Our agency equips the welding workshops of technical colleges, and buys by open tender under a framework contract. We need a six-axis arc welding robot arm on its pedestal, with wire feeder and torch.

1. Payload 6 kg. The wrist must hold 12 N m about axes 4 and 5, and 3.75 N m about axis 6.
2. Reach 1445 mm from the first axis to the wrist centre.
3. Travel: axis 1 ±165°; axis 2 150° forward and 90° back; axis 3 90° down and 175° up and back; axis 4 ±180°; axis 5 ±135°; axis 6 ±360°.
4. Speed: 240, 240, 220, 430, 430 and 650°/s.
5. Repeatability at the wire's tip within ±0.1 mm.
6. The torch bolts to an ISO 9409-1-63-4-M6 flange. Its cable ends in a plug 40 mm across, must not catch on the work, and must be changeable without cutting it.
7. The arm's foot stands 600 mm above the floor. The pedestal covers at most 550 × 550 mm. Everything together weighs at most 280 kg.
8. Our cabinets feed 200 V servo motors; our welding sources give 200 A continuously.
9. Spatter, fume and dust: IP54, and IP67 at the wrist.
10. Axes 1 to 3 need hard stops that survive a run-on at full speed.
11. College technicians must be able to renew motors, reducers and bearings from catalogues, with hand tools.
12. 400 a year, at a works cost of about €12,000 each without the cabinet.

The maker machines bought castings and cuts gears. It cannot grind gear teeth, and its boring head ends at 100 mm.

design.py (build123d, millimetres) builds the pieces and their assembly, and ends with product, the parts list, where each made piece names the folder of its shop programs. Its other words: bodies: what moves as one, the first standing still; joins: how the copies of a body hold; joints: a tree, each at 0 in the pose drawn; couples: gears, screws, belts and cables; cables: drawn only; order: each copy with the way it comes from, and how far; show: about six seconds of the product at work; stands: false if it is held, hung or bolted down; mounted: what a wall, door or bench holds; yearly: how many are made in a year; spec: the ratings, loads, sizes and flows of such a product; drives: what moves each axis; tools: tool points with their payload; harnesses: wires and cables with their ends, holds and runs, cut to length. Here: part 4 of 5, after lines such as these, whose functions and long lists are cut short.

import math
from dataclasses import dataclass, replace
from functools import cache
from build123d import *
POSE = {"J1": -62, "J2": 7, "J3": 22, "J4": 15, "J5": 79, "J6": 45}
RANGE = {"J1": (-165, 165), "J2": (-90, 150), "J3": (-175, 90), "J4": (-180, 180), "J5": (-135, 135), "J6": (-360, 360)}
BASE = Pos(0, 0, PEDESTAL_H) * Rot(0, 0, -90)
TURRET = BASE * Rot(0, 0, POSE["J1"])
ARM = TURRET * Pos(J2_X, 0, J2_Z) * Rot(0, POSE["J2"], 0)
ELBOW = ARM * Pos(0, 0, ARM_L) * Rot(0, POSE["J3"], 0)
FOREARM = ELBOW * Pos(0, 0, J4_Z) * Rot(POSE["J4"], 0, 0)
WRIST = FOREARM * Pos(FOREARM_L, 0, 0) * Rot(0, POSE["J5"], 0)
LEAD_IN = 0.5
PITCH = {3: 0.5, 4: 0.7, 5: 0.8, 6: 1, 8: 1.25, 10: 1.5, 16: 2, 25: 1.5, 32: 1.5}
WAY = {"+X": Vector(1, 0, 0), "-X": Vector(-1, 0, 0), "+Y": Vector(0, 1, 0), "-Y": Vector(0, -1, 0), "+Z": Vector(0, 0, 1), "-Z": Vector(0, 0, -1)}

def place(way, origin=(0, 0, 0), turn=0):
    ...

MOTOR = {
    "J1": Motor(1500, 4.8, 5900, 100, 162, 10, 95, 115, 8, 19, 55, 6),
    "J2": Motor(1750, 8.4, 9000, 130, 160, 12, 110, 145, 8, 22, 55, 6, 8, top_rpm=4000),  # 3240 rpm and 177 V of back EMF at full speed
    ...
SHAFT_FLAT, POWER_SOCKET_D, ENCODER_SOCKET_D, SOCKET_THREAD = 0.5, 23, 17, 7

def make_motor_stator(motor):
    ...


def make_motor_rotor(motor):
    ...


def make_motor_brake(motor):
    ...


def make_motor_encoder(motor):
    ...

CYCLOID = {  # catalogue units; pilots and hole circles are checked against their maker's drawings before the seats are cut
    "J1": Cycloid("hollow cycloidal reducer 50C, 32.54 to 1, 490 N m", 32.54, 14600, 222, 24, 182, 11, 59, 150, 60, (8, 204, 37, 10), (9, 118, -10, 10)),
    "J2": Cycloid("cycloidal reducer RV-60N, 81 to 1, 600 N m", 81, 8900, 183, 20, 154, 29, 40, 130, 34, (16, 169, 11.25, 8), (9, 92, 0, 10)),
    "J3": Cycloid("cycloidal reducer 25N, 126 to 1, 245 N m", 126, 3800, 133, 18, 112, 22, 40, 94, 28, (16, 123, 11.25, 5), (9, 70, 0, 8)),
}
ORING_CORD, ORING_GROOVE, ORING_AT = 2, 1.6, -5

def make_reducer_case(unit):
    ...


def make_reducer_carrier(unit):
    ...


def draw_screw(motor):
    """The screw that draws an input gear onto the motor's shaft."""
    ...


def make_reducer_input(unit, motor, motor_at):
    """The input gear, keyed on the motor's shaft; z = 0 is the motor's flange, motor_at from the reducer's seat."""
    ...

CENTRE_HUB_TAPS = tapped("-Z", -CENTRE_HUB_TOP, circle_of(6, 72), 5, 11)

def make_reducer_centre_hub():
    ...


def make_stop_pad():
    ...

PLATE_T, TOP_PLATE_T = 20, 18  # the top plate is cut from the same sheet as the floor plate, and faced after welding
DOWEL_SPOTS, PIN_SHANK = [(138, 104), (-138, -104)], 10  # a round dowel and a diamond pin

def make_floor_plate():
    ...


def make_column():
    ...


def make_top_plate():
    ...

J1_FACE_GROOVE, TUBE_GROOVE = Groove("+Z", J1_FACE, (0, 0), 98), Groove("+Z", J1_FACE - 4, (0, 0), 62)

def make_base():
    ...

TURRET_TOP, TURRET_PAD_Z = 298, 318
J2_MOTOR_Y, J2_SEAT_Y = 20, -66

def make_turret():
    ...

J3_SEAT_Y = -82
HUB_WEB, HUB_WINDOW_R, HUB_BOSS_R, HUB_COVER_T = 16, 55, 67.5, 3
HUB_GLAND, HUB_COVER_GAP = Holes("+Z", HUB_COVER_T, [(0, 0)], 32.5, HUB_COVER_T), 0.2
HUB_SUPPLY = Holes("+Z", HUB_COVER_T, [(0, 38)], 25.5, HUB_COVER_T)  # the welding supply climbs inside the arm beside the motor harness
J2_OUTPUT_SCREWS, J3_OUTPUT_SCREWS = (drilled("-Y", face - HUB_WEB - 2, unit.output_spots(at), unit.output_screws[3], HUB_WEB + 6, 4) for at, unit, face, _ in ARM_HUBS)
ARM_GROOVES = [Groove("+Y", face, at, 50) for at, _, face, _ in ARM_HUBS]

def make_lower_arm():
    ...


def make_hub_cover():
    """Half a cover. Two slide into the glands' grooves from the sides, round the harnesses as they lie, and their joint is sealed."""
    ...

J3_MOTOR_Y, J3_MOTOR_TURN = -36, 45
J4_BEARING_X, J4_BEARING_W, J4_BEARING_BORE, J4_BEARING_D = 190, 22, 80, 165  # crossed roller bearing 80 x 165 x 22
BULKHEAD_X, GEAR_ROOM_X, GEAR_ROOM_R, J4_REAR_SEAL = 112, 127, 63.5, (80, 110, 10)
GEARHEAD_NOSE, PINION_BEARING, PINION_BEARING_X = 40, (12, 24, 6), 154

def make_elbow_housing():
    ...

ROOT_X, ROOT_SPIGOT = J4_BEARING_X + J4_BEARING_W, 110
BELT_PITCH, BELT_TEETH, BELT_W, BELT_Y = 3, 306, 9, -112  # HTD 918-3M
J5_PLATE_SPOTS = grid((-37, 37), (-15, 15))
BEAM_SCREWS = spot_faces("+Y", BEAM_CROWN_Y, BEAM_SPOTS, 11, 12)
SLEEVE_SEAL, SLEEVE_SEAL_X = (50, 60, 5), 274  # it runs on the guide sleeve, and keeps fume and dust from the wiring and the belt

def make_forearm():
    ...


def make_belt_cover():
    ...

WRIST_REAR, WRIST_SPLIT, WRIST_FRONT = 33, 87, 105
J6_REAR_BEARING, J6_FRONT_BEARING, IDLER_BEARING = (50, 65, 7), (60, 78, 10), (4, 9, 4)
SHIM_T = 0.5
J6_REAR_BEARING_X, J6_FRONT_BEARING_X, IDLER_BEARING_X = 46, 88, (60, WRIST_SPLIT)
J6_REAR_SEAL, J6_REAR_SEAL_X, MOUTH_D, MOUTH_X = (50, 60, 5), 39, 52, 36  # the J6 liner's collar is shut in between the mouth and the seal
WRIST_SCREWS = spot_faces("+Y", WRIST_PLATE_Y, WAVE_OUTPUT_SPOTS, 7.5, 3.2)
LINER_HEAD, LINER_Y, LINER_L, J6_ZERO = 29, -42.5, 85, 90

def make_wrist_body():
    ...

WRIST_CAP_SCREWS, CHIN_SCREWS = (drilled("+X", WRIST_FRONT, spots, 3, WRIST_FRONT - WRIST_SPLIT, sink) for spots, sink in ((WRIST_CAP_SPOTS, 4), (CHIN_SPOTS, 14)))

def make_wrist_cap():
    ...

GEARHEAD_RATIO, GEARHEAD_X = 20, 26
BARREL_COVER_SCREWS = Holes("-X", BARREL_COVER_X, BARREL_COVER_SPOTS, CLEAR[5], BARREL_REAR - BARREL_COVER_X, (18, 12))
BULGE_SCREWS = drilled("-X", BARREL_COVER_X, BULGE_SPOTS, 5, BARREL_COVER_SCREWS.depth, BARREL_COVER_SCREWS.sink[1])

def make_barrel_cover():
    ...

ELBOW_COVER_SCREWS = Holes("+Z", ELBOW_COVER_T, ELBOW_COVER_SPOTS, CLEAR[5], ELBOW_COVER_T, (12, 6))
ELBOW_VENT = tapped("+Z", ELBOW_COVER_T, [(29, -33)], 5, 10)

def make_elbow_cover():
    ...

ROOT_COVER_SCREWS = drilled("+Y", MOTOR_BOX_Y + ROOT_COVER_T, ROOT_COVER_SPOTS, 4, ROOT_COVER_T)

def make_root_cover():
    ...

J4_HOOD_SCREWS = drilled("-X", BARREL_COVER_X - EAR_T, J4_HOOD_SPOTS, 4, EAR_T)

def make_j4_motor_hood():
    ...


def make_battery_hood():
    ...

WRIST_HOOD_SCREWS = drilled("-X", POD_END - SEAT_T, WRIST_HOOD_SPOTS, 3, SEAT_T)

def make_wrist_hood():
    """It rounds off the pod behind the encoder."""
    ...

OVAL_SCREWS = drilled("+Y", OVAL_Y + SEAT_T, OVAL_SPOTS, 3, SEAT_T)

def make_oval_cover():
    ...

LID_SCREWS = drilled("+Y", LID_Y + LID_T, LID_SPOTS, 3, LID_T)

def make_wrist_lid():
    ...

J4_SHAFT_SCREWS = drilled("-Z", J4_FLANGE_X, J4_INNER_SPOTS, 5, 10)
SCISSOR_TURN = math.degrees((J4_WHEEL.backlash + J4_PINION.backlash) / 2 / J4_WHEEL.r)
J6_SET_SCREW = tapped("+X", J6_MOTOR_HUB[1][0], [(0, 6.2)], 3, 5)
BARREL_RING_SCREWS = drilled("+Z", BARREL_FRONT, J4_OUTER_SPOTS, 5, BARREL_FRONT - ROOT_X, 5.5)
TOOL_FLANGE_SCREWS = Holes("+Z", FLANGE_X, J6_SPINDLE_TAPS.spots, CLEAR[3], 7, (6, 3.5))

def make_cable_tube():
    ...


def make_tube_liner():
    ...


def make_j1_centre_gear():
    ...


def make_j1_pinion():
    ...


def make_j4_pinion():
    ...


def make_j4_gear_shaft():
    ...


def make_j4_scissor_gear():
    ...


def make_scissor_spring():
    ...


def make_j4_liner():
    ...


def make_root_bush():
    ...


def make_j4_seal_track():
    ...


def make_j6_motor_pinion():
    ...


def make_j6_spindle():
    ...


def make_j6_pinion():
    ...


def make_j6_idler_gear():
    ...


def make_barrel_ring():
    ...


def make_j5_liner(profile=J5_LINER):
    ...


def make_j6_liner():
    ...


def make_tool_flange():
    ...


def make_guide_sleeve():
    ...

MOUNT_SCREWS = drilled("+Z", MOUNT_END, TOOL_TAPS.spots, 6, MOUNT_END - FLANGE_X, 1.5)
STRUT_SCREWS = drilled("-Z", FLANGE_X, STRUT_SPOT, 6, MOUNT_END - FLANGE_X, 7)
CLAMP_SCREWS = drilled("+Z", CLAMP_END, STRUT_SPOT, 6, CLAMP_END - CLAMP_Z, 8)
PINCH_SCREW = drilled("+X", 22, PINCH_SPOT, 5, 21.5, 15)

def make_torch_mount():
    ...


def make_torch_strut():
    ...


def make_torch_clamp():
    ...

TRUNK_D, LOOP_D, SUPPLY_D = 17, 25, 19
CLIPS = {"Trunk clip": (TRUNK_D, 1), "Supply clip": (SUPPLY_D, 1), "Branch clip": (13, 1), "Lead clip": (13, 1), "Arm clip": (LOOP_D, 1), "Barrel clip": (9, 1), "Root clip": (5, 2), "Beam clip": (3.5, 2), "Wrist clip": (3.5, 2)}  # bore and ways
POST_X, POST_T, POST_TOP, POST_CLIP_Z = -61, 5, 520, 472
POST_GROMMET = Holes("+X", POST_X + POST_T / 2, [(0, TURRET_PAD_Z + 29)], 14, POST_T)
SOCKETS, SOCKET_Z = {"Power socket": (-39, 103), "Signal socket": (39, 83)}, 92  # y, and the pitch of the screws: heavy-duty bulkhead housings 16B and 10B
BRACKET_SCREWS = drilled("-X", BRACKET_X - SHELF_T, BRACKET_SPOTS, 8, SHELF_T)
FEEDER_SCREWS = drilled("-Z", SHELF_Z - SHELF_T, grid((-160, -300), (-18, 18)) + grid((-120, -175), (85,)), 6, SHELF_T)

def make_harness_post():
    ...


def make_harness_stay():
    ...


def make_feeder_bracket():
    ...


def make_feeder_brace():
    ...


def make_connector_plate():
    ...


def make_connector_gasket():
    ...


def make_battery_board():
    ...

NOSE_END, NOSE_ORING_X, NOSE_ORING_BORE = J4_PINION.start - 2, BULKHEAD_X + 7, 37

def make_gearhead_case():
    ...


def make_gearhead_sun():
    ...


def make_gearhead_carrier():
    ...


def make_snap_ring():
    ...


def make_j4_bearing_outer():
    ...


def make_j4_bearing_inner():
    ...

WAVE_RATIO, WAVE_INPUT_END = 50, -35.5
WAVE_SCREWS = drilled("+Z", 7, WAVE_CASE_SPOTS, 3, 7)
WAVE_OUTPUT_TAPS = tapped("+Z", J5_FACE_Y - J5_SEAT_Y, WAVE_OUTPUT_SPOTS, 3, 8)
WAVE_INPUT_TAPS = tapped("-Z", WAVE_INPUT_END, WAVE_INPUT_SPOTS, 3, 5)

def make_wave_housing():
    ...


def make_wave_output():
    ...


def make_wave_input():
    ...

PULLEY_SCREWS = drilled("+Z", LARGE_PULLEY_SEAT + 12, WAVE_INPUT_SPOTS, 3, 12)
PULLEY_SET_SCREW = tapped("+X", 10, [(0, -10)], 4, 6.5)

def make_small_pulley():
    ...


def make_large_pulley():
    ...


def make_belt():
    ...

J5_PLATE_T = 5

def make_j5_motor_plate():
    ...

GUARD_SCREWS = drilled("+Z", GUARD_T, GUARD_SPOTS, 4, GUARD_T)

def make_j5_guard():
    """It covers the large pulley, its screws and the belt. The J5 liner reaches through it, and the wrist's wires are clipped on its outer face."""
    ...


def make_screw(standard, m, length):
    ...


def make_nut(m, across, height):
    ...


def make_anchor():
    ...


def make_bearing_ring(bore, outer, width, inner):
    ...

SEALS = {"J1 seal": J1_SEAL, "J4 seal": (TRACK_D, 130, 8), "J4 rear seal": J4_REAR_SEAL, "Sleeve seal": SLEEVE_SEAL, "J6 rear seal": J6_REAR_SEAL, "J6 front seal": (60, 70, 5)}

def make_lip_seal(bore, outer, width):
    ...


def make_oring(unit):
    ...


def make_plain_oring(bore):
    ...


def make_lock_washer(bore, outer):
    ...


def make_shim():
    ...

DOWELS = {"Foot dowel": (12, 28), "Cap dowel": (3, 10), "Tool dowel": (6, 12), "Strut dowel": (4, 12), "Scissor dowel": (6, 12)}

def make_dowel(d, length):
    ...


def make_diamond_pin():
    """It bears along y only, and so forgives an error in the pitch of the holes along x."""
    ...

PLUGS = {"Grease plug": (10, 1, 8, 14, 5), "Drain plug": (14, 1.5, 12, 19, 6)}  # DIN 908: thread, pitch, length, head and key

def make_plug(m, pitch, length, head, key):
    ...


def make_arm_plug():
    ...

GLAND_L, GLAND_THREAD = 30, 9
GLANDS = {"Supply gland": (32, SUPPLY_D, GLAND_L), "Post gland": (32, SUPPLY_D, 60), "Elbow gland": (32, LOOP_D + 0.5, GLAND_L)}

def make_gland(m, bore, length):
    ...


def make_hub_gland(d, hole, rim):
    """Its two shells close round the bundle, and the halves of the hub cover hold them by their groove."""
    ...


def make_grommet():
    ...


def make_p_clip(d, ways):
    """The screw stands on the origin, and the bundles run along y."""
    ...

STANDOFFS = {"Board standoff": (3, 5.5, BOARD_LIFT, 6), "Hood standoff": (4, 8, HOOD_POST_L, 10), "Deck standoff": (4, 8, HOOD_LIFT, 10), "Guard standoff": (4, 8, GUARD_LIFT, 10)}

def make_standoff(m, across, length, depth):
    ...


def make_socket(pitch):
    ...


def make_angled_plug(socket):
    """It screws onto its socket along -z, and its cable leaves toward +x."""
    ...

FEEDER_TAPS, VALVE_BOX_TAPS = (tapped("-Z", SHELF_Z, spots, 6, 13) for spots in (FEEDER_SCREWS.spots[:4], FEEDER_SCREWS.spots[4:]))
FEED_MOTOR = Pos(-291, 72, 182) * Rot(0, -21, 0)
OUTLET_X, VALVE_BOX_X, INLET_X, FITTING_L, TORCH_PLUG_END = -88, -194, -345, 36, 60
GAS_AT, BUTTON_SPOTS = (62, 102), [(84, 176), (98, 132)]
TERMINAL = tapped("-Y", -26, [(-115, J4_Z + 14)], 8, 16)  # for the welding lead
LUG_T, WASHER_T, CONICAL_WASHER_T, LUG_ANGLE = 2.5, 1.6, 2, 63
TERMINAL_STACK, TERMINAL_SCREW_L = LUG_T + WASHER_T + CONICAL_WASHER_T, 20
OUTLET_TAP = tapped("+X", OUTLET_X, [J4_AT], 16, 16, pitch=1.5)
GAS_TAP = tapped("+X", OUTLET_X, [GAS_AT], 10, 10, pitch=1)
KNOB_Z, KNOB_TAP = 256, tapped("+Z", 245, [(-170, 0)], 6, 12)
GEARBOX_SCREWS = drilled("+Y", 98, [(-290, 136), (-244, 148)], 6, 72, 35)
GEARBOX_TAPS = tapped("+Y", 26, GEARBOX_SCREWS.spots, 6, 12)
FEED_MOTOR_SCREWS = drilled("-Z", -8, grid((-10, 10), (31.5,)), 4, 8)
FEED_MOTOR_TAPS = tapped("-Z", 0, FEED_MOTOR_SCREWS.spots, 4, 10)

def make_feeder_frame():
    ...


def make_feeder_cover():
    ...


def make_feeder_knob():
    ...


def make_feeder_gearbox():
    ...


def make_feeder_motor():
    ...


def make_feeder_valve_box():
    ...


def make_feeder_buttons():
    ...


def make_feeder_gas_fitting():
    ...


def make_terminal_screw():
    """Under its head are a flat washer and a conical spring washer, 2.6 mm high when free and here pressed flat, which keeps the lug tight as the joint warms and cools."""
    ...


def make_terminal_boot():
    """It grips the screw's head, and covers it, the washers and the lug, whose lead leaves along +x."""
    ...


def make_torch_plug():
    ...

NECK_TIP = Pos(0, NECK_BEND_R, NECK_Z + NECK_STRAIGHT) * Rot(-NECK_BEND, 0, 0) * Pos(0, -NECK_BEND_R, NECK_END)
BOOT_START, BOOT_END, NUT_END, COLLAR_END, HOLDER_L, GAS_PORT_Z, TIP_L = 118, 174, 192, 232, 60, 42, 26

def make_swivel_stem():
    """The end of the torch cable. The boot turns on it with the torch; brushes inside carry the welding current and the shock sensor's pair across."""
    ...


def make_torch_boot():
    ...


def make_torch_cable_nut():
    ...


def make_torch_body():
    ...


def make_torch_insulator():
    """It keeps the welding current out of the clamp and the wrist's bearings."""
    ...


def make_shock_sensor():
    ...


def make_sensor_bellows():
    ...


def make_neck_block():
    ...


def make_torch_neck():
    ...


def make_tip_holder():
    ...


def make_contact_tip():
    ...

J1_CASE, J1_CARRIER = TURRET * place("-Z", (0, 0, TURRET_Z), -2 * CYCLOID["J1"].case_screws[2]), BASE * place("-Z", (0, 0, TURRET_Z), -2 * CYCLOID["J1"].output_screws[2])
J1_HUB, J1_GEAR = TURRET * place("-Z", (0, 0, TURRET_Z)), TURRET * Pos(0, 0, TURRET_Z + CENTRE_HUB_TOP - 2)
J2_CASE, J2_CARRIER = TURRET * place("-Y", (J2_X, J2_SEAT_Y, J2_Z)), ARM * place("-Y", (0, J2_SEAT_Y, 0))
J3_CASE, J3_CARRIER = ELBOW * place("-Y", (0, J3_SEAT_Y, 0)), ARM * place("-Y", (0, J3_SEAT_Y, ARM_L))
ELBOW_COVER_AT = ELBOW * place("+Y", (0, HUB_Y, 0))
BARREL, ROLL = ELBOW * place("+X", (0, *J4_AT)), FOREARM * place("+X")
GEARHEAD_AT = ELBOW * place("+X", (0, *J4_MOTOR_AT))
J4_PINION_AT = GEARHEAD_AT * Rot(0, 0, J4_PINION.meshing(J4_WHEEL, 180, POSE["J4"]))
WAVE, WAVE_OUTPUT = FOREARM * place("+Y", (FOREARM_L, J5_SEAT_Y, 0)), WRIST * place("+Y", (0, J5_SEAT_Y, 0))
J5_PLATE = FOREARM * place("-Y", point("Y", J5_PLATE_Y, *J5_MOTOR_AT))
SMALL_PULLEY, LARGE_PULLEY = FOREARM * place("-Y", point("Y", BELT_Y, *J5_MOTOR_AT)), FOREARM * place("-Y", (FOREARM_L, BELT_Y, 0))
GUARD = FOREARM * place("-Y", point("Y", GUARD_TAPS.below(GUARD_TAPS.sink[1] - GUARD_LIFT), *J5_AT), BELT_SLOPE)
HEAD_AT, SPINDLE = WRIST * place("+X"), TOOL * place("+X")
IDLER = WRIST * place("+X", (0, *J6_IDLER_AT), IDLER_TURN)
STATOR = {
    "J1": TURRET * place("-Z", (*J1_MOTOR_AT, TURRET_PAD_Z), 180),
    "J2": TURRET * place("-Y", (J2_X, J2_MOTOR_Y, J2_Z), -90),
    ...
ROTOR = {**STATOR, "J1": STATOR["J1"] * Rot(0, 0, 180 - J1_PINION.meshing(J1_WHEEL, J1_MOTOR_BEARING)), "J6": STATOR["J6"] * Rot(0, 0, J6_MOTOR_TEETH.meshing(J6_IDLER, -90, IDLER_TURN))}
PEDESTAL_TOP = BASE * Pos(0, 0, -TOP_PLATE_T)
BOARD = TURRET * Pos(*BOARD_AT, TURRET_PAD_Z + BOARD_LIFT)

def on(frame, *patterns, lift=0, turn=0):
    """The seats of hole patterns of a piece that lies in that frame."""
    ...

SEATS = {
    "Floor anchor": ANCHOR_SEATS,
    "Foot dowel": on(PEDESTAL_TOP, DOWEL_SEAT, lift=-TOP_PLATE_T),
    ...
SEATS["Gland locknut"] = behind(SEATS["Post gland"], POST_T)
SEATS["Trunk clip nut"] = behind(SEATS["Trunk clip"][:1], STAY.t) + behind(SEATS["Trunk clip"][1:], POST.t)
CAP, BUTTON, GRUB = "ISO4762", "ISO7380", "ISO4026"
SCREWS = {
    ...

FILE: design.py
    "J3 case screw": (CAP, 5, 30, on(J3_CASE, CYCLOID["J3"].holes)),
    "J3 output screw": (CAP, 8, 30, on(ARM, J3_OUTPUT_SCREWS)),
    "J3 draw screw": (CAP, 5, 25, on(ROTOR["J3"], draw_screw(MOTOR["J3"]))),
    "Elbow cover screw": (CAP, 5, 16, on(ELBOW_COVER_AT, ELBOW_COVER_SCREWS)),
    "Vent screw": (BUTTON, 5, 8, on(ELBOW_COVER_AT, ELBOW_VENT)),
    "Barrel ring screw": (CAP, 5, 40, on(BARREL, BARREL_RING_SCREWS)),
    "Barrel cover screw": (CAP, 5, 20, on(ELBOW, BARREL_COVER_SCREWS) + on(ELBOW, BULGE_SCREWS)),
    "J4 hood screw": (CAP, 4, 12, on(ELBOW, J4_HOOD_SCREWS)),
    "J4 shaft screw": (CAP, 5, 45, on(ROLL, J4_SHAFT_SCREWS)),
    "J5 plate screw": (CAP, 4, 12, [J5_PLATE * Pos(*spot, J5_PLATE_T) for spot in J5_PLATE_SPOTS]),
    "J5 set screw": (GRUB, 4, 6, on(SMALL_PULLEY, PULLEY_SET_SCREW, lift=-0.5)),
    "J5 pulley screw": (CAP, 3, 16, on(LARGE_PULLEY, PULLEY_SCREWS)),
    "Guard screw": (CAP, 4, 10, on(GUARD, GUARD_SCREWS)),
    "J5 case screw": (CAP, 3, 16, on(WAVE, WAVE_SCREWS)),
    "J6 set screw": (GRUB, 3, 3, on(ROTOR["J6"], J6_SET_SCREW, lift=-SHAFT_FLAT)),
    "J5 output screw": (CAP, 3, 12, on(WRIST, WRIST_SCREWS)),
    "Belt cover screw": (CAP, 5, 40, on(FOREARM, BEAM_SCREWS)),
    "Root cover screw": (BUTTON, 4, 10, on(FOREARM, ROOT_COVER_SCREWS)),
    "Wrist cap screw": (CAP, 3, 20, on(WRIST, WRIST_CAP_SCREWS)),
    "Wrist chin screw": (CAP, 3, 10, on(WRIST, CHIN_SCREWS)),
    "Wrist hood screw": (CAP, 3, 8, on(WRIST, WRIST_HOOD_SCREWS)),
    "Wrist lid screw": (BUTTON, 3, 8, on(WRIST, LID_SCREWS)),
    "Oval cover screw": (CAP, 3, 8, on(WRIST, OVAL_SCREWS)),
    "Tool flange screw": (CAP, 3, 10, on(SPINDLE, TOOL_FLANGE_SCREWS)),
    "Mount screw": (CAP, 6, 20, on(SPINDLE, MOUNT_SCREWS)),
    "Strut screw": (CAP, 6, 20, on(SPINDLE, STRUT_SCREWS)),
    "Clamp screw": (CAP, 6, 30, on(SPINDLE, CLAMP_SCREWS)),
    "Pinch screw": (CAP, 5, 20, on(SPINDLE, PINCH_SCREW)),
    "Bracket screw": (CAP, 8, 16, on(ELBOW, BRACKET_SCREWS)),
    "Feeder screw": (CAP, 6, 16, on(ELBOW, FEEDER_SCREWS)),
    "Feeder gearbox screw": (CAP, 6, 45, on(ELBOW, GEARBOX_SCREWS)),
    "Feeder motor screw": (CAP, 4, 16, on(ELBOW * FEED_MOTOR, FEED_MOTOR_SCREWS)),
}
SEATS |= {name: screw[3] for name, screw in SCREWS.items()}

if __name__ == "__main__":
    screw = {name: make_screw(*size) for name, (*size, _) in SCREWS.items()}
    assembly = Compound(children=[
        Location() * make_floor_plate(),  # Floor plate-1
        Pos(0, 0, PLATE_T) * make_column(),  # Column-1
        PEDESTAL_TOP * make_top_plate(),  # Top plate-1
        BASE * make_base(),  # Base-1
        BASE * make_cable_tube(),  # Cable tube-1
        BASE * make_tube_liner(),  # Tube liner-1
        BASE * make_connector_gasket(),  # Connector gasket-1
        BASE * make_connector_plate(),  # Connector plate-1
        BASE * make_harness_stay(),  # Harness stay-1
        TURRET * make_turret(),  # Turret-1
        *[seat * make_stop_pad() for seat in SEATS["Stop pad"]],  # Stop pad
        TURRET * make_harness_post(),  # Harness post-1
        TURRET * make_battery_hood(),  # Battery hood-1
        BOARD * make_battery_board(),  # Battery board-1
        J1_GEAR * make_j1_centre_gear(),  # J1 centre gear-1
        ROTOR["J1"] * make_j1_pinion(),  # J1 pinion-1
        ARM * make_lower_arm(),  # Lower arm-1
        *[seat * make_hub_cover() for seat in SEATS["Hub cover"]],  # Hub cover
        ELBOW * make_elbow_housing(),  # Elbow housing-1
        ELBOW_COVER_AT * make_elbow_cover(),  # Elbow cover-1
        ELBOW * make_barrel_cover(),  # Barrel cover-1
        BARREL * make_barrel_ring(),  # Barrel ring-1
        BARREL * make_guide_sleeve(),  # Guide sleeve-1
        ELBOW * make_j4_motor_hood(),  # J4 motor hood-1
        J4_PINION_AT * make_j4_pinion(),  # J4 pinion-1
        ROLL * make_j4_gear_shaft(),  # J4 gear shaft-1
        ROLL * Rot(0, 0, SCISSOR_TURN) * make_j4_scissor_gear(),  # J4 scissor gear-1
        *[seat * make_scissor_spring() for seat in SEATS["Scissor spring"]],  # Scissor spring
        ROLL * make_j4_seal_track(),  # J4 seal track-1
        ROLL * make_j4_liner(),  # J4 liner-1
        FOREARM * make_forearm(),  # Forearm-1
        *[seat * make_root_bush() for seat in SEATS["Root bush"]],  # Root bush
        GUARD * make_j5_guard(),  # J5 guard-1
        FOREARM * make_belt_cover(),  # Belt cover-1
        FOREARM * make_root_cover(),  # Root cover-1
        J5_PLATE * make_j5_motor_plate(),  # J5 motor plate-1
        WRIST * place("-Y", (0, LINER_Y, 0)) * make_j5_liner(),  # J5 liner-1
        WRIST * make_wrist_body(),  # Wrist body-1
        WRIST * make_wrist_cap(),  # Wrist cap-1
        WRIST * make_wrist_hood(),  # Wrist hood-1
        WRIST * make_oval_cover(),  # Oval cover-1
        WRIST * make_wrist_lid(),  # Wrist lid-1
        HEAD_AT * make_j6_liner(),  # J6 liner-1
        IDLER * make_j6_pinion(),  # J6 pinion-1
        IDLER * make_j6_idler_gear(),  # J6 idler gear-1
        ROTOR["J6"] * make_j6_motor_pinion(),  # J6 motor pinion-1
        SPINDLE * make_j6_spindle(),  # J6 spindle-1
        SPINDLE * make_tool_flange(),  # Tool flange-1
        SPINDLE * make_torch_mount(),  # Torch mount-1
        SPINDLE * make_torch_strut(),  # Torch strut-1
        SPINDLE * make_torch_clamp(),  # Torch clamp-1
        ELBOW * make_feeder_bracket(),  # Feeder bracket-1
        *[seat * make_feeder_brace() for seat in SEATS["Feeder brace"]],  # Feeder brace
        STATOR["J1"] * make_motor_stator(MOTOR["J1"]),  # J1 stator-1
        ROTOR["J1"] * make_motor_rotor(MOTOR["J1"]),  # J1 rotor-1
        STATOR["J1"] * make_motor_brake(MOTOR["J1"]),  # J1 brake-1
        STATOR["J1"] * make_motor_encoder(MOTOR["J1"]),  # J1 encoder-1
        STATOR["J2"] * make_motor_stator(MOTOR["J2"]),  # J2 stator-1
        ROTOR["J2"] * make_motor_rotor(MOTOR["J2"]),  # J2 rotor-1
        STATOR["J2"] * make_motor_brake(MOTOR["J2"]),  # J2 brake-1
        STATOR["J2"] * make_motor_encoder(MOTOR["J2"]),  # J2 encoder-1
        STATOR["J3"] * make_motor_stator(MOTOR["J3"]),  # J3 stator-1
        ROTOR["J3"] * make_motor_rotor(MOTOR["J3"]),  # J3 rotor-1
        STATOR["J3"] * make_motor_brake(MOTOR["J3"]),  # J3 brake-1
        STATOR["J3"] * make_motor_encoder(MOTOR["J3"]),  # J3 encoder-1
        STATOR["J4"] * make_motor_stator(MOTOR["J4"]),  # J4 stator-1
        ROTOR["J4"] * make_motor_rotor(MOTOR["J4"]),  # J4 rotor-1
        STATOR["J4"] * make_motor_brake(MOTOR["J4"]),  # J4 brake-1
        STATOR["J4"] * make_motor_encoder(MOTOR["J4"]),  # J4 encoder-1
        STATOR["J5"] * make_motor_stator(MOTOR["J5"]),  # J5 stator-1
        ROTOR["J5"] * make_motor_rotor(MOTOR["J5"]),  # J5 rotor-1
        STATOR["J5"] * make_motor_brake(MOTOR["J5"]),  # J5 brake-1
        STATOR["J5"] * make_motor_encoder(MOTOR["J5"]),  # J5 encoder-1
        STATOR["J6"] * make_motor_stator(MOTOR["J6"]),  # J6 stator-1
        ROTOR["J6"] * make_motor_rotor(MOTOR["J6"]),  # J6 rotor-1
        STATOR["J6"] * make_motor_brake(MOTOR["J6"]),  # J6 brake-1
        STATOR["J6"] * make_motor_encoder(MOTOR["J6"]),  # J6 encoder-1
        J1_CASE * make_reducer_case(CYCLOID["J1"]),  # J1 reducer case-1
        J1_CARRIER * make_reducer_carrier(CYCLOID["J1"]),  # J1 reducer carrier-1
        J1_HUB * make_reducer_centre_hub(),  # J1 reducer input-1
        J1_CASE * Pos(0, 0, ORING_AT) * make_oring(CYCLOID["J1"]),  # J1 O-ring-1
        TURRET * place("-Z", (0, 0, TURRET_PAD_Z - 1)) * make_lip_seal(*SEALS["J1 seal"]),  # J1 seal-1
        J2_CASE * make_reducer_case(CYCLOID["J2"]),  # J2 reducer case-1
        J2_CARRIER * make_reducer_carrier(CYCLOID["J2"]),  # J2 reducer carrier-1
        ROTOR["J2"] * make_reducer_input(CYCLOID["J2"], MOTOR["J2"], J2_MOTOR_Y - J2_SEAT_Y),  # J2 reducer input-1
        J2_CASE * Pos(0, 0, ORING_AT) * make_oring(CYCLOID["J2"]),  # J2 O-ring-1
        J3_CASE * make_reducer_case(CYCLOID["J3"]),  # J3 reducer case-1
        J3_CARRIER * make_reducer_carrier(CYCLOID["J3"]),  # J3 reducer carrier-1
        ROTOR["J3"] * make_reducer_input(CYCLOID["J3"], MOTOR["J3"], J3_MOTOR_Y - J3_SEAT_Y),  # J3 reducer input-1
        J3_CASE * Pos(0, 0, ORING_AT) * make_oring(CYCLOID["J3"]),  # J3 O-ring-1
        GEARHEAD_AT * make_gearhead_case(),  # J4 reducer case-1
        GEARHEAD_AT * Rot(0, 0, -90) * make_gearhead_sun(),  # J4 reducer input-1
        J4_PINION_AT * make_gearhead_carrier(),  # J4 reducer carrier-1
        BARREL * Pos(0, 0, J4_BEARING_X) * make_j4_bearing_outer(),  # J4 bearing outer ring-1
        ROLL * Pos(0, 0, J4_BEARING_X) * make_j4_bearing_inner(),  # J4 bearing inner ring-1
        BARREL * place("-Z", (0, 0, ROOT_X + 9)) * make_lip_seal(*SEALS["J4 seal"]),  # J4 seal-1
        BARREL * Pos(0, 0, BULKHEAD_X + 1) * make_lip_seal(*SEALS["J4 rear seal"]),  # J4 rear seal-1
        ROLL * Pos(0, 0, SLEEVE_SEAL_X) * make_lip_seal(*SEALS["Sleeve seal"]),  # Sleeve seal-1
        GEARHEAD_AT * Pos(0, 0, NOSE_ORING_X) * make_plain_oring(NOSE_ORING_BORE),  # J4 O-ring-1
        ROLL * make_snap_ring(),  # J4 snap ring-1
        GEARHEAD_AT * Pos(0, 0, PINION_BEARING_X) * make_bearing_ring(*PINION_BEARING, False),  # Pinion bearing outer ring-1
        GEARHEAD_AT * Pos(0, 0, PINION_BEARING_X) * make_bearing_ring(*PINION_BEARING, True),  # Pinion bearing inner ring-1
        WAVE * make_wave_housing(),  # J5 reducer case-1
        WAVE * make_wave_input(),  # J5 reducer input-1
        WAVE_OUTPUT * make_wave_output(),  # J5 reducer carrier-1
        SMALL_PULLEY * make_small_pulley(),  # J5 small pulley-1
        LARGE_PULLEY * make_large_pulley(),  # J5 large pulley-1
        FOREARM * make_belt(),  # J5 belt-1
        HEAD_AT * Pos(0, 0, J6_REAR_BEARING_X) * make_bearing_ring(*J6_REAR_BEARING, False),  # J6 rear bearing outer ring-1
        HEAD_AT * Pos(0, 0, J6_REAR_BEARING_X - SHIM_T) * make_shim(),  # J6 shim-1
        HEAD_AT * Pos(0, 0, J6_REAR_BEARING_X) * make_bearing_ring(*J6_REAR_BEARING, True),  # J6 rear bearing inner ring-1
        HEAD_AT * Pos(0, 0, J6_FRONT_BEARING_X) * make_bearing_ring(*J6_FRONT_BEARING, False),  # J6 front bearing outer ring-1
        HEAD_AT * Pos(0, 0, J6_FRONT_BEARING_X) * make_bearing_ring(*J6_FRONT_BEARING, True),  # J6 front bearing inner ring-1
        *[seat * make_bearing_ring(*IDLER_BEARING, False) for seat in SEATS["Idler bearing outer ring"]],  # Idler bearing outer ring
        *[seat * make_bearing_ring(*IDLER_BEARING, True) for seat in SEATS["Idler bearing inner ring"]],  # Idler bearing inner ring
        HEAD_AT * Pos(0, 0, J6_REAR_SEAL_X) * make_lip_seal(*SEALS["J6 rear seal"]),  # J6 rear seal-1
        HEAD_AT * place("-Z", (0, 0, WRIST_FRONT - LEAD_IN)) * make_lip_seal(*SEALS["J6 front seal"]),  # J6 front seal-1
        ELBOW * make_feeder_frame(),  # Feeder frame-1
        ELBOW * make_feeder_cover(),  # Feeder cover-1
        ELBOW * Pos(*KNOB_TAP.spots[0], KNOB_Z) * make_feeder_knob(),  # Feeder knob-1
        ELBOW * make_feeder_gearbox(),  # Feeder gearbox-1
        ELBOW * FEED_MOTOR * make_feeder_motor(),  # Feeder motor-1
        ELBOW * make_feeder_valve_box(),  # Feeder valve box-1
        ELBOW * place("+X", (OUTLET_X, *GAS_AT)) * make_feeder_gas_fitting(),  # Feeder gas fitting-1
        ELBOW * make_feeder_buttons(),  # Feeder buttons-1
        BARREL * make_torch_plug(),  # Torch plug-1
        HEAD_AT * make_swivel_stem(),  # Swivel stem-1
        SPINDLE * make_torch_boot(),  # Torch boot-1
        SPINDLE * make_torch_cable_nut(),  # Torch cable nut-1
        SPINDLE * make_torch_body(),  # Torch body-1
        SPINDLE * make_torch_insulator(),  # Torch insulator-1
        SPINDLE * make_shock_sensor(),  # Shock sensor-1
        SPINDLE * make_sensor_bellows(),  # Sensor bellows-1
        SPINDLE * make_neck_block(),  # Neck block-1
        SPINDLE * make_torch_neck(),  # Torch neck-1
        SPINDLE * NECK_TIP * make_tip_holder(),  # Tip holder-1
        SPINDLE * NECK_TIP * make_contact_tip(),  # Contact tip-1
        *[seat * make_anchor() for seat in SEATS["Floor anchor"]],  # Floor anchor
        *[seat * make_socket(SOCKETS["Power socket"][1]) for seat in SEATS["Power socket"]],  # Power socket
        *[seat * make_socket(SOCKETS["Signal socket"][1]) for seat in SEATS["Signal socket"]],  # Signal socket
        *[seat * make_gland(*GLANDS["Supply gland"]) for seat in SEATS["Supply gland"]],  # Supply gland
        *[seat * make_gland(*GLANDS["Post gland"]) for seat in SEATS["Post gland"]],  # Post gland
        *[seat * make_hub_gland(LOOP_D, HUB_GLAND.d, 21) for seat in SEATS["Hub gland"]],  # Hub gland
        *[seat * make_hub_gland(SUPPLY_D, HUB_SUPPLY.d, 15) for seat in SEATS["Hub supply gland"]],  # Hub supply gland
        *[seat * make_gland(*GLANDS["Elbow gland"]) for seat in SEATS["Elbow gland"]],  # Elbow gland
        *[seat * make_grommet() for seat in SEATS["Post grommet"]],  # Post grommet
        *[seat * make_p_clip(*CLIPS["Supply clip"]) for seat in SEATS["Supply clip"]],  # Supply clip

        *[seat * make_p_clip(*CLIPS["Lead clip"]) for seat in SEATS["Lead clip"]],  # Lead clip
        *[seat * make_p_clip(*CLIPS["Branch clip"]) for seat in SEATS["Branch clip"]],  # Branch clip
        *[seat * make_nut(32, 36, 4) for seat in SEATS["Gland locknut"]],  # Gland locknut
        *[seat * make_p_clip(*CLIPS["Trunk clip"]) for seat in SEATS["Trunk clip"]],  # Trunk clip
        *[seat * make_p_clip(*CLIPS["Arm clip"]) for seat in SEATS["Arm clip"]],  # Arm clip
        *[seat * make_p_clip(*CLIPS["Barrel clip"]) for seat in SEATS["Barrel clip"]],  # Barrel clip
        *[seat * make_p_clip(*CLIPS["Root clip"]) for seat in SEATS["Root clip"]],  # Root clip
        *[seat * make_p_clip(*CLIPS["Beam clip"]) for seat in SEATS["Beam clip"]],  # Beam clip
        *[seat * make_p_clip(*CLIPS["Wrist clip"]) for seat in SEATS["Wrist clip"]],  # Wrist clip
        *[seat * make_dowel(*DOWELS["Foot dowel"]) for seat in SEATS["Foot dowel"]],  # Foot dowel
        *[seat * make_dowel(*DOWELS["Cap dowel"]) for seat in SEATS["Cap dowel"]],  # Cap dowel
        *[seat * make_dowel(*DOWELS["Tool dowel"]) for seat in SEATS["Tool dowel"]],  # Tool dowel
        *[seat * make_dowel(*DOWELS["Strut dowel"]) for seat in SEATS["Strut dowel"]],  # Strut dowel
        *[seat * make_dowel(*DOWELS["Scissor dowel"]) for seat in SEATS["Scissor dowel"]],  # Scissor dowel
        *[seat * make_screw(GRUB, 5, 5) for seat in SEATS["Wrist plug"]],  # Wrist plug
        *[seat * make_diamond_pin() for seat in SEATS["Diamond pin"]],  # Diamond pin
        *[seat * make_plug(*PLUGS["Grease plug"]) for seat in SEATS["Grease plug"]],  # Grease plug
        *[seat * make_plug(*PLUGS["Drain plug"]) for seat in SEATS["Drain plug"]],  # Drain plug
        *[seat * make_arm_plug() for seat in SEATS["Arm plug"]],  # Arm plug
        *[seat * make_plain_oring(TUBE_GROOVE.bore) for seat in SEATS["Tube O-ring"]],  # Tube O-ring
        *[seat * make_lock_washer(6.4, 11) for seat in SEATS["Earth lock washer"]],  # Earth lock washer
        *[seat * make_lock_washer(4.3, 8) for seat in SEATS["Bond washer"]],  # Bond washer
        *[seat * make_terminal_screw() for seat in SEATS["Feeder terminal screw"]],  # Feeder terminal screw
        *[seat * make_terminal_boot() for seat in SEATS["Feeder terminal boot"]],  # Feeder terminal boot
        *[seat * make_plain_oring(J1_FACE_GROOVE.bore) for seat in SEATS["Base O-ring"]],  # Base O-ring
        *[seat * make_plain_oring(ARM_GROOVES[0].bore) for seat in SEATS["Arm O-ring"]],  # Arm O-ring
        *[seat * make_angled_plug(POWER_SOCKET_D) for seat in SEATS["Power plug"]],  # Power plug
        *[seat * make_angled_plug(ENCODER_SOCKET_D) for seat in SEATS["Encoder plug"]],  # Encoder plug
        *[seat * make_standoff(*STANDOFFS["Board standoff"]) for seat in SEATS["Board standoff"]],  # Board standoff
        *[seat * make_standoff(*STANDOFFS["Hood standoff"]) for seat in SEATS["Hood standoff"]],  # Hood standoff
        *[seat * make_standoff(*STANDOFFS["Deck standoff"]) for seat in SEATS["Deck standoff"]],  # Deck standoff
        *[seat * make_standoff(*STANDOFFS["Guard standoff"]) for seat in SEATS["Guard standoff"]],  # Guard standoff
        *[seat * make_nut(5, 8, 4.7) for seat in SEATS["Stay nut"]],  # Stay nut
        *[seat * make_nut(5, 8, 4.7) for seat in SEATS["Trunk clip nut"]],  # Trunk clip nut
        *[seat * make_nut(5, 8, 4.7) for seat in SEATS["Lead clip nut"]],  # Lead clip nut
        *[seat * screw["Foot bolt"] for seat in SEATS["Foot bolt"]],  # Foot bolt
        *[seat * screw["Connector plate screw"] for seat in SEATS["Connector plate screw"]],  # Connector plate screw
        *[seat * screw["Earth screw"] for seat in SEATS["Earth screw"]],  # Earth screw
        *[seat * screw["Bond screw"] for seat in SEATS["Bond screw"]],  # Bond screw
        *[seat * screw["Guard screw"] for seat in SEATS["Guard screw"]],  # Guard screw
        *[seat * screw["Socket screw"] for seat in SEATS["Socket screw"]],  # Socket screw
        *[seat * screw["Stay screw"] for seat in SEATS["Stay screw"]],  # Stay screw
        *[seat * screw["Trunk clip screw"] for seat in SEATS["Trunk clip screw"]],  # Trunk clip screw
        *[seat * screw["Supply clip screw"] for seat in SEATS["Supply clip screw"]],  # Supply clip screw
        *[seat * screw["Lead clip screw"] for seat in SEATS["Lead clip screw"]],  # Lead clip screw
        *[seat * screw["Branch clip screw"] for seat in SEATS["Branch clip screw"]],  # Branch clip screw
        *[seat * screw["Arm clip screw"] for seat in SEATS["Arm clip screw"]],  # Arm clip screw
        *[seat * screw["Barrel clip screw"] for seat in SEATS["Barrel clip screw"]],  # Barrel clip screw
        *[seat * screw["Root clip screw"] for seat in SEATS["Root clip screw"]],  # Root clip screw
        *[seat * screw["Beam clip screw"] for seat in SEATS["Beam clip screw"]],  # Beam clip screw
        *[seat * screw["Wrist clip screw"] for seat in SEATS["Wrist clip screw"]],  # Wrist clip screw
        *[seat * screw["J1 case screw"] for seat in SEATS["J1 case screw"]],  # J1 case screw
        *[seat * screw["J1 output screw"] for seat in SEATS["J1 output screw"]],  # J1 output screw
        *[seat * screw["J1 gear screw"] for seat in SEATS["J1 gear screw"]],  # J1 gear screw
        *[seat * screw["J1 set screw"] for seat in SEATS["J1 set screw"]],  # J1 set screw
        *[seat * screw["J1 motor screw"] for seat in SEATS["J1 motor screw"]],  # J1 motor screw
        *[seat * screw["J2 motor screw"] for seat in SEATS["J2 motor screw"]],  # J2 motor screw
        *[seat * screw["J3 motor screw"] for seat in SEATS["J3 motor screw"]],  # J3 motor screw
        *[seat * screw["J4 motor screw"] for seat in SEATS["J4 motor screw"]],  # J4 motor screw
        *[seat * screw["J5 motor screw"] for seat in SEATS["J5 motor screw"]],  # J5 motor screw
        *[seat * screw["J6 motor screw"] for seat in SEATS["J6 motor screw"]],  # J6 motor screw
        *[seat * screw["Stop pad screw"] for seat in SEATS["Stop pad screw"]],  # Stop pad screw
        *[seat * screw["Post screw"] for seat in SEATS["Post screw"]],  # Post screw
        *[seat * screw["Board screw"] for seat in SEATS["Board screw"]],  # Board screw
        *[seat * screw["Battery hood screw"] for seat in SEATS["Battery hood screw"]],  # Battery hood screw
        *[seat * screw["J2 case screw"] for seat in SEATS["J2 case screw"]],  # J2 case screw
        *[seat * screw["J2 output screw"] for seat in SEATS["J2 output screw"]],  # J2 output screw
        *[seat * screw["J2 draw screw"] for seat in SEATS["J2 draw screw"]],  # J2 draw screw
        *[seat * screw["Hub cover screw"] for seat in SEATS["Hub cover screw"]],  # Hub cover screw
        *[seat * screw["J3 case screw"] for seat in SEATS["J3 case screw"]],  # J3 case screw
        *[seat * screw["J3 output screw"] for seat in SEATS["J3 output screw"]],  # J3 output screw
        *[seat * screw["J3 draw screw"] for seat in SEATS["J3 draw screw"]],  # J3 draw screw
        *[seat * screw["Elbow cover screw"] for seat in SEATS["Elbow cover screw"]],  # Elbow cover screw
        *[seat * screw["Vent screw"] for seat in SEATS["Vent screw"]],  # Vent screw
        *[seat * screw["Barrel ring screw"] for seat in SEATS["Barrel ring screw"]],  # Barrel ring screw
        *[seat * screw["Barrel cover screw"] for seat in SEATS["Barrel cover screw"]],  # Barrel cover screw
        *[seat * screw["J4 hood screw"] for seat in SEATS["J4 hood screw"]],  # J4 hood screw
        *[seat * screw["J4 shaft screw"] for seat in SEATS["J4 shaft screw"]],  # J4 shaft screw
        *[seat * screw["J5 plate screw"] for seat in SEATS["J5 plate screw"]],  # J5 plate screw
        *[seat * screw["J5 set screw"] for seat in SEATS["J5 set screw"]],  # J5 set screw
        *[seat * screw["J5 pulley screw"] for seat in SEATS["J5 pulley screw"]],  # J5 pulley screw
        *[seat * screw["J5 case screw"] for seat in SEATS["J5 case screw"]],  # J5 case screw
        *[seat * screw["J6 set screw"] for seat in SEATS["J6 set screw"]],  # J6 set screw
        *[seat * screw["J5 output screw"] for seat in SEATS["J5 output screw"]],  # J5 output screw
        *[seat * screw["Belt cover screw"] for seat in SEATS["Belt cover screw"]],  # Belt cover screw
        *[seat * screw["Root cover screw"] for seat in SEATS["Root cover screw"]],  # Root cover screw
        *[seat * screw["Wrist cap screw"] for seat in SEATS["Wrist cap screw"]],  # Wrist cap screw
        *[seat * screw["Wrist hood screw"] for seat in SEATS["Wrist hood screw"]],  # Wrist hood screw
        *[seat * screw["Wrist chin screw"] for seat in SEATS["Wrist chin screw"]],  # Wrist chin screw
        *[seat * screw["Wrist lid screw"] for seat in SEATS["Wrist lid screw"]],  # Wrist lid screw
        *[seat * screw["Oval cover screw"] for seat in SEATS["Oval cover screw"]],  # Oval cover screw
        *[seat * screw["Tool flange screw"] for seat in SEATS["Tool flange screw"]],  # Tool flange screw
        *[seat * screw["Mount screw"] for seat in SEATS["Mount screw"]],  # Mount screw
        *[seat * screw["Strut screw"] for seat in SEATS["Strut screw"]],  # Strut screw
        *[seat * screw["Clamp screw"] for seat in SEATS["Clamp screw"]],  # Clamp screw
        *[seat * screw["Pinch screw"] for seat in SEATS["Pinch screw"]],  # Pinch screw
        *[seat * screw["Bracket screw"] for seat in SEATS["Bracket screw"]],  # Bracket screw
        *[seat * screw["Feeder screw"] for seat in SEATS["Feeder screw"]],  # Feeder screw
        *[seat * screw["Feeder gearbox screw"] for seat in SEATS["Feeder gearbox screw"]],  # Feeder gearbox screw
        *[seat * screw["Feeder motor screw"] for seat in SEATS["Feeder motor screw"]],  # Feeder motor screw
    ])


# ---------------------------------------------------------------- Pieces
CREAM, YELLOW, BLACK = "#e4e2c8 paint", "#e0a010 paint", "black paint"
IRON, CAST_ALLOY, BAR_ALLOY, SHEET_ALLOY = "ductile iron", "aluminium A356", "aluminium 6061-T6", "aluminium 5052-H32"  # A356 is ordered from the foundry tempered to T6
STEEL, SHAFT_STEEL, GEAR_STEEL, SPRING_STEEL = "mild steel S235", "steel C45", "alloy steel 42CrMo4", "spring steel"
PLASTIC, ACETAL, URETHANE = "PC-ABS V0", "acetal (POM)", "TPU"


def each(*names):
    """All copies of those pieces; a name that ends in a number is one copy."""
    return [copy for name in names for copy in ([name] if name.rpartition("-")[2].isdigit() or name[0] == "@" else [f"{name}-{k + 1}" for k in range(len(SEATS.get(name, [0])))])]


def seat_of(copy):
    piece, _, number = copy.rpartition("-")
    return SEATS[piece][int(number) - 1]


def made(material, finish, *names):
    return {name: {"folder": name.lower().replace(" ", "_"), "material": material, "finish": finish} for name in names}


def bought(name, material, finish, grams, *threads):
    return {"bought": name, "material": material, "finish": finish, "grams": round(grams, 1), **({"threads": list(threads)} if threads else {})}


def thread(male, d, pitch, start, end):
    return {"male": male, "d": d, "pitch": pitch, "from": [0, 0, start], "to": [0, 0, end]}


def motor_pieces(j):
    motor = MOTOR[j]
    name = f"AC servo motor 200 V {motor.watts} W {motor.torque} N m, up to {motor.top_rpm} rpm, frame {motor.frame}, with 24 V brake and absolute encoder"
    power, encoder = ([{"male": True, "d": d, "pitch": 1, "from": [x, y, z], "to": [x + SOCKET_THREAD, y, z]}] * (motor.frame >= 100)
                      for d, (x, y, z) in ((POWER_SOCKET_D, motor.power_socket), (ENCODER_SOCKET_D, motor.encoder_socket)))
    return {f"{j} stator": bought(name, "steel", BLACK, 0.5 * motor.grams), f"{j} rotor": bought(name, "steel", "steel", 0.27 * motor.grams, *(motor.end_tap.threads() if motor.end_screw else [])),
            f"{j} brake": bought(name, "steel", BLACK, 0.18 * motor.grams, *power), f"{j} encoder": bought(name, "PBT-GF30", "black plastic", 0.05 * motor.grams, *encoder)}


def reducer_pieces(j, name, grams, output_taps=(), input_taps=()):
    return {f"{j} reducer {part}": bought(name, "steel", "blackened steel", g, *taps) for part, g, taps in zip(("case", "carrier", "input"), grams, ((), output_taps, input_taps))}


def cycloid_pieces(j, input_grams, input_taps=()):
    unit = CYCLOID[j]
    pieces = reducer_pieces(j, unit.name, (0.45 * unit.grams, 0.55 * unit.grams, input_grams), unit.taps.threads(), input_taps)
    if j != "J1":
        pieces[f"{j} reducer case"]["finish"] = CREAM
    return {**pieces, f"{j} O-ring": {"bought": f"ORING {unit.body - 2 * ORING_GROOVE:g}x{ORING_CORD}"}}


def bearing_pieces(piece, name, grams):
    return {f"{piece} {part} ring": bought(name, "steel", "steel", grams / 2) for part in ("inner", "outer")}


FEEDER = "robot wire feeder 24 V 80 W, four rolls, with gas valve"  # its terminal, rolls and outlet are insulated from its foot; they are drawn as one frame
TORCH = "air-cooled robot MIG torch 350 A with shock sensor"
SWIVEL = "endless torch cable swivel 350 A, with gas passage and two signal slip rings"
# The pedestal's plates and the large castings are too heavy to tumble: their cut edges are to be broken 0.3 by hand before painting, and are drawn square
PIECES = {
    **made(STEEL, YELLOW, "Floor plate", "Column", "Top plate"),
    **made(IRON, CREAM, "Base", "Turret"),
    **made(CAST_ALLOY, CREAM, "Lower arm", "Elbow housing", "Elbow cover", "Barrel cover", "Forearm", "Belt cover", "Wrist body", "Wrist cap"),
    **made(BAR_ALLOY, CREAM, "Barrel ring"),
    **made(BAR_ALLOY, "#3a3a3a anodised aluminium", "Guide sleeve"),
    **made(ACETAL, "black plastic", "Tube liner", "J4 liner", "Root bush", "J5 liner", "J6 liner"),
    **made(BAR_ALLOY, "#8a837c anodised aluminium", "Torch mount", "Torch strut", "Torch clamp"),
    **made(URETHANE, "#e4e2c8 plastic", "Stop pad"),
    **made(SHEET_ALLOY, "aluminium", "Feeder bracket", "Feeder brace"),
    **made(SHEET_ALLOY, CREAM, "Root cover", "Hub cover", "Wrist lid"),
    **made(STEEL, "zinc steel", "Connector plate", "Harness stay", "J5 motor plate", "J5 guard"),
    **made(STEEL, BLACK, "Harness post"),
    **made(SHAFT_STEEL, "blackened steel", "Cable tube"),
    **made(GEAR_STEEL, "blackened steel", "J4 seal track"),
    **made(SHAFT_STEEL, "nickel", "Tool flange"),
    **made(GEAR_STEEL, "steel", "J1 centre gear", "J1 pinion", "J4 pinion", "J4 gear shaft", "J4 scissor gear", "J6 motor pinion", "J6 pinion", "J6 idler gear", "J6 spindle"),
    **made(SPRING_STEEL, "steel", "Scissor spring"),
    **made(PLASTIC, "#e4e2c8 plastic", "J4 motor hood"),
    **made(PLASTIC, "black plastic", "Battery hood"),
    **made(PLASTIC, CREAM, "Wrist hood", "Oval cover"),
    **made("rubber NBR", "black rubber", "Connector gasket"),
    **made("FR4", "green", "Battery board"),
    **{name: piece for j in MOTOR for name, piece in motor_pieces(j).items()},
    **cycloid_pieces("J1", 550, CENTRE_HUB_TAPS.threads()), **cycloid_pieces("J2", 350), **cycloid_pieces("J3", 170),
    **reducer_pieces("J4", f"sealed planetary gearbox, frame 60, {GEARHEAD_RATIO} to 1, 1 arc minute of play", (720, 360, 50)),
    **reducer_pieces("J5", f"hollow strain wave reducer size 17, {WAVE_RATIO} to 1, with crossed roller bearing", (680, 230, 90), WAVE_OUTPUT_TAPS.threads(), WAVE_INPUT_TAPS.threads()),
    **bearing_pieces("J4 bearing", "crossed roller bearing 80 x 165 x 22 with mounting holes", 2610),
    **bearing_pieces("Pinion bearing", "ball bearing 6901, 12 x 24 x 6", 11),
    **bearing_pieces("J6 rear bearing", "thin-section angular contact bearing 71810 C, 15 degrees, 50 x 65 x 7", 52),
    **bearing_pieces("J6 front bearing", "thin-section angular contact bearing 71812 C, 15 degrees, 60 x 78 x 10", 104),
    **bearing_pieces("Idler bearing", "shielded miniature ball bearing 4 x 9 x 4", 1),
    **{name: bought("rotary shaft seal {} x {} x {}, NBR".format(*size), "rubber NBR", "black rubber", size[1] * size[2] / 25) for name, size in SEALS.items()},
    "J5 small pulley": bought("timing pulley HTD 3M, 30 teeth, bore 8", "aluminium", "aluminium", 24, *PULLEY_SET_SCREW.threads()),
    "J5 large pulley": bought("timing pulley HTD 3M, 40 teeth, flange fitting", "aluminium", "aluminium", 27),
    "J5 belt": bought(f"timing belt HTD {BELT_TEETH * BELT_PITCH}-3M-{BELT_W}", "rubber", "black rubber", 20),
    "Feeder frame": bought(FEEDER, "aluminium", "aluminium", 2400, *[tap for taps in (FEEDER_TAPS, OUTLET_TAP, TERMINAL, KNOB_TAP, GEARBOX_TAPS) for tap in taps.threads()]),
    "Feeder cover": bought(FEEDER, "PC", "#a01822 plastic", 310),
    "Feeder knob": bought(FEEDER, "PA6", "black plastic", 30, thread(True, 6, 1, 0, -20)),
    "Feeder gearbox": bought(FEEDER, "aluminium", "aluminium", 1100),
    "Feeder motor": bought(FEEDER, "steel", BLACK, 2100, *FEED_MOTOR_TAPS.threads()),
    "Feeder valve box": bought(FEEDER, "steel", "#e6d8bc paint", 1200, *GAS_TAP.threads(), *VALVE_BOX_TAPS.threads()),
    "Feeder gas fitting": bought(FEEDER, "brass", "brass", 48, thread(True, 10, 1, 0, -8)),
    "Feeder buttons": bought(FEEDER, "PA6", "black plastic", 20),
    "Torch plug": bought("torch cable power pin 350 A with bend guard", "PA6", "black plastic", 320, thread(True, 16, 1.5, OUTLET_X, OUTLET_X - 12)),
    "Swivel stem": bought(SWIVEL, "brass", "black plastic", 150),
    "Torch boot": bought(SWIVEL, "PA6", "black plastic", 110),
    "Torch cable nut": bought(SWIVEL, "brass", "brass", 100, thread(False, 16, 1.5, NUT_END, BOOT_END)),
    "Torch body": bought(TORCH, "brass", "brass", 450, thread(True, 16, 1.5, NUT_END, NUT_END - 14)),
    "Torch insulator": bought(TORCH, "bakelite", "#8a837c plastic", 14),
    "Shock sensor": bought(TORCH, "aluminium", "chrome", 330),
    "Sensor bellows": bought(TORCH, "rubber", "black rubber", 15),
    "Neck block": bought(TORCH, "brass", "brass", 200),
    "Torch neck": bought(TORCH, "copper", "black plastic", 150),
    "Tip holder": bought(TORCH, "brass", "brass", 90),
    "Contact tip": bought(TORCH, "copper", "copper", 16),
    "Floor anchor": bought("floor anchor M16 with nut and washer", "steel", "zinc steel", 150),
    "Power socket": bought("heavy-duty bulkhead socket, size 16B, 250 V, 6 contacts of 40 A and 36 of 10 A", "aluminium", "grey paint", 280),
    "Signal socket": bought("heavy-duty bulkhead socket, size 10B, 42 contacts of 10 A", "aluminium", "grey paint", 210),
    **{name: bought(f"{kind}, M{m} x 1.5 for {d} mm", "PA6", "black plastic", 25, thread(True, m, 1.5, 0, -GLAND_THREAD)) for (name, (m, d, _)), kind in zip(GLANDS.items(), (
        "split nylon cable gland with a three-hole insert", "split nylon cable gland with a three-hole insert and bend guard", "split swivelling conduit gland"))},
    "Hub gland": bought(f"split swivelling conduit gland for {LOOP_D} mm, grooved for a parted panel of {HUB_COVER_T} mm", "PA6", "black plastic", 20),
    "Hub supply gland": bought(f"split cable gland for {SUPPLY_D} mm, grooved for a parted panel of {HUB_COVER_T} mm", "PA6", "black plastic", 12),
    "Post grommet": bought(f"push-in rubber grommet 10 mm, for a {POST_GROMMET.d} mm hole in {POST_T} mm sheet", "rubber", "black rubber", 1),
    "Gland locknut": bought("gland locknut M32 x 1.5", "brass", "nickel", 12, thread(False, 32, 1.5, 0, 4)),
    **{name: bought(f"cushioned cable clamp for {ways} x {d} mm, M5", "steel", "zinc steel", ways * d / 2) for name, (d, ways) in CLIPS.items()},
    **{name: {"bought": "ISO2338 {}x{}".format(*size)} for name, size in DOWELS.items()},
    "J4 O-ring": {"bought": f"ORING {NOSE_ORING_BORE}x{ORING_CORD}"},
    "J4 snap ring": {**bought("snap ring SW 80 for shafts", SPRING_STEEL, "blackened steel", 11), "flexible": True},
    "Wrist plug": bought("sealing screw plug M5 x 5", "steel", "zinc steel", 0.6, thread(True, 5, PITCH[5], 0, -5)),
    **{f"{name} O-ring": {"bought": f"ORING {groove.bore}x{groove.cord}"} for name, groove in (("Tube", TUBE_GROOVE), ("Base", J1_FACE_GROOVE), ("Arm", ARM_GROOVES[0]))},
    "Earth lock washer": bought("toothed lock washer DIN 6797 A for M6", "steel", "zinc steel", 0.3),
    "Bond washer": bought("toothed lock washer DIN 6797 A for M4", "steel", "zinc steel", 0.15),
    "Feeder terminal screw": bought(f"cap screw M8 x {TERMINAL_SCREW_L} with captive flat and conical spring washers, DIN 6900", "steel", "zinc steel", 18, thread(True, 8, PITCH[8], LUG_T - TERMINAL_STACK, -TERMINAL_SCREW_L)),
    "Feeder terminal boot": bought("insulating terminal boot for an M8 lug and 50 mm2", "rubber", "black rubber", 9),
    "J6 shim": bought("bearing shim 60 x 65, 0.2 to 0.8 thick, chosen 0.08 thicker than the measured gap to preload the spindle's bearings", "steel", "steel", 2),
    **{name: bought(f"screw plug DIN 908 M{m} x {pitch}", "steel", "zinc steel", m ** 3 / 140, thread(True, m, pitch, 0, -length)) for name, (m, pitch, length, *_) in PLUGS.items()},
    "Arm plug": bought("taper plug DIN 906 M10 x 1, with thread sealant", "steel", "zinc steel", 3.5, thread(True, 10, 1, 0, -8)),
    "Diamond pin": bought(f"hardened diamond locating pin, head 12 g6, shank {PIN_SHANK} m6", "steel", "steel", 14),
    "Power plug": bought("angled motor plug M23, 6 poles, 28 A", "aluminium", "black plastic", 80, thread(False, POWER_SOCKET_D, 1, 0, SOCKET_THREAD + 2)),
    "Encoder plug": bought("angled encoder plug M17, 8 poles", "zinc", "chrome", 50, thread(False, ENCODER_SOCKET_D, 1, 0, SOCKET_THREAD + 2)),
    **{name: bought(f"hexagon standoff M{m} x {length}, male and female", "brass", "nickel", across ** 2 * length / 140, thread(True, m, PITCH[m], 0, -2 * m), thread(False, m, PITCH[m], length, length - depth))
       for name, (m, across, length, depth) in STANDOFFS.items()},
    **{name: {"bought": "ISO4032 M5"} for name in ("Stay nut", "Trunk clip nut", "Lead clip nut")},
    **{name: {"bought": f"{standard} M{m}x{length}"} for name, (standard, m, length, _) in SCREWS.items()},
}
for name in ("Elbow cover screw", "Vent screw", "Barrel cover screw", "J4 hood screw", "Root cover screw", "J2 case screw", "J3 case screw", "Hub cover screw",
             "Wrist cap screw", "Wrist chin screw", "Wrist hood screw", "Wrist lid screw"):
    PIECES[name]["finish"] = CREAM
for name in ("Oval cover screw", "Mount screw", "J2 motor screw", "Battery hood screw"):
    PIECES[name]["finish"] = "zinc steel"


# ---------------------------------------------------------------- Motion
def at(frame, *p):
    return [round(c, 3) for c in (frame * Pos(*p)).position]


def toward(frame, way):
    """A direction of that frame, by name or as a vector, in the product's frame."""
    return [round(c, 6) for c in ((frame * Pos(WAY.get(way, way))).position - frame.position).normalized()]


def motor_case(j):
    return f"{j} stator", f"{j} brake", f"{j} encoder"


def bond(*numbers):
    return [f"Bond {part}-{number}" for number in numbers for part in ("washer", "screw")]


BODIES = {
    "base": each("Base"),
    "turret": each("Turret", "J1 reducer case", "J1 case screw", "J1 O-ring", "J1 seal", *motor_case("J1"), "J1 motor screw", "J2 reducer case", "J2 case screw", "J2 O-ring", *motor_case("J2"),
                   "J2 motor screw", "Power plug", "Encoder plug", "Harness post", "Post screw", "Post grommet", "Post gland", "Gland locknut", "Trunk clip-2", "Trunk clip screw-2", "Trunk clip nut-2",
                   "Arm clip", "Arm clip screw", "Supply clip-1", "Supply clip screw-1", "Battery board", "Board standoff", "Board screw", "Battery hood", "Battery hood screw", "Hood standoff", "Deck standoff", "Grease plug-1", "Grease plug-2"),
    "lower arm": each("Lower arm", "Arm O-ring", "Hub cover", "Hub cover screw", "J2 reducer carrier", "J2 output screw", "J3 reducer carrier", "J3 output screw", "Hub gland", "Hub supply gland", *bond(1, 2),
                      "Arm plug", *each("Stop pad")[2:], *each("Stop pad screw")[4:]),
    "elbow": each("Elbow housing", "Elbow cover", "Elbow cover screw", "Vent screw", "J3 reducer case", "J3 case screw", "J3 O-ring", *motor_case("J3"), "J3 motor screw", "Elbow gland",
                  "Grease plug-3", "Grease plug-4", "Grease plug-5", "J4 bearing outer ring", "Barrel ring", "Barrel ring screw", "J4 seal", "J4 rear seal", "J4 O-ring", "Pinion bearing outer ring",
                  "Barrel cover", "Barrel cover screw", "Guide sleeve", "Barrel clip", "Barrel clip screw", "Root clip-2", "Root clip screw-2", *bond(3, 4), "J4 reducer case", *motor_case("J4"),
                  "J4 motor screw", "J4 motor hood", "J4 hood screw", "Bracket screw", "Torch plug", "Supply clip-2", "Supply clip screw-2", "Branch clip", "Branch clip screw", "Lead clip", "Lead clip screw", "Lead clip nut",
                  *[name for name in PIECES if name.startswith("Feeder")]),
    "forearm": each("Forearm", "J4 gear shaft", "J4 scissor gear", "Scissor spring", "J4 snap ring", "J4 seal track", "J4 shaft screw", "J4 bearing inner ring", "Belt cover", "Belt cover screw",
                    "Root cover", "Root cover screw", *motor_case("J5"), "J5 motor screw", "J5 motor plate", "J5 plate screw", "J5 belt", "J5 reducer case", "J5 case screw",
                    "Root clip-1", "Root clip screw-1", "Beam clip", "Beam clip screw", "Wrist clip-1", "Wrist clip screw-1", "J4 liner", "Scissor dowel", "Sleeve seal", "Root bush", *bond(5, 6),
                    "J5 guard", "Guard standoff", "Guard screw", "Wrist clip-3", "Wrist clip screw-3"),
    "wrist": each("Wrist body", "J5 reducer carrier", "J5 output screw", "J5 liner", "Wrist cap", "Cap dowel", "Wrist cap screw", "Wrist chin screw", "Wrist hood", "Wrist hood screw", "Oval cover",
                  "Oval cover screw", "Wrist lid", "Wrist lid screw", *motor_case("J6"), "J6 motor screw", "J6 liner", "J6 shim", "J6 rear bearing outer ring", "J6 front bearing outer ring", "Idler bearing outer ring",
                  "J6 rear seal", "J6 front seal", "Wrist plug", "Wrist clip-2", "Wrist clip screw-2", *bond(7), "Swivel stem"),  # the torch cable keeps the stem from turning with J6
    "tool": each("J6 spindle", "J6 rear bearing inner ring", "J6 front bearing inner ring", "Tool flange", "Tool flange screw", "Torch mount", "Mount screw", "Tool dowel", "Torch strut", "Strut screw", "Strut dowel",
                 "Torch clamp", "Clamp screw", "Pinch screw", "Torch boot", "Torch cable nut", *[name for name, piece in PIECES.items() if piece.get("bought") == TORCH]),
    "J1 gear": each("J1 reducer input", "J1 centre gear", "J1 gear screw"),
    "J1 motor": each("J1 rotor", "J1 pinion", "J1 set screw"),
    "J2 motor": each("J2 rotor", "J2 reducer input", "J2 draw screw"),
    "J3 motor": each("J3 rotor", "J3 reducer input", "J3 draw screw"),
    "J4 gear": each("J4 reducer carrier", "J4 pinion", "Pinion bearing inner ring"),
    "J4 motor": each("J4 rotor", "J4 reducer input"),
    "J5 gear": each("J5 reducer input", "J5 large pulley", "J5 pulley screw"),
    "J5 motor": each("J5 rotor", "J5 small pulley", "J5 set screw"),
    "J6 gear": each("J6 pinion", "J6 idler gear", "Idler bearing inner ring"),
    "J6 motor": each("J6 rotor", "J6 motor pinion", "J6 set screw"),
}


def hinge(name, carrier, body, frame, way):
    limits = {"range": [limit - POSE[name] for limit in RANGE[name]]} if name in RANGE else {}
    return {"name": name, "type": "hinge", "on": carrier, "moves": body, "at": at(frame), "axis": toward(frame, way), **limits}
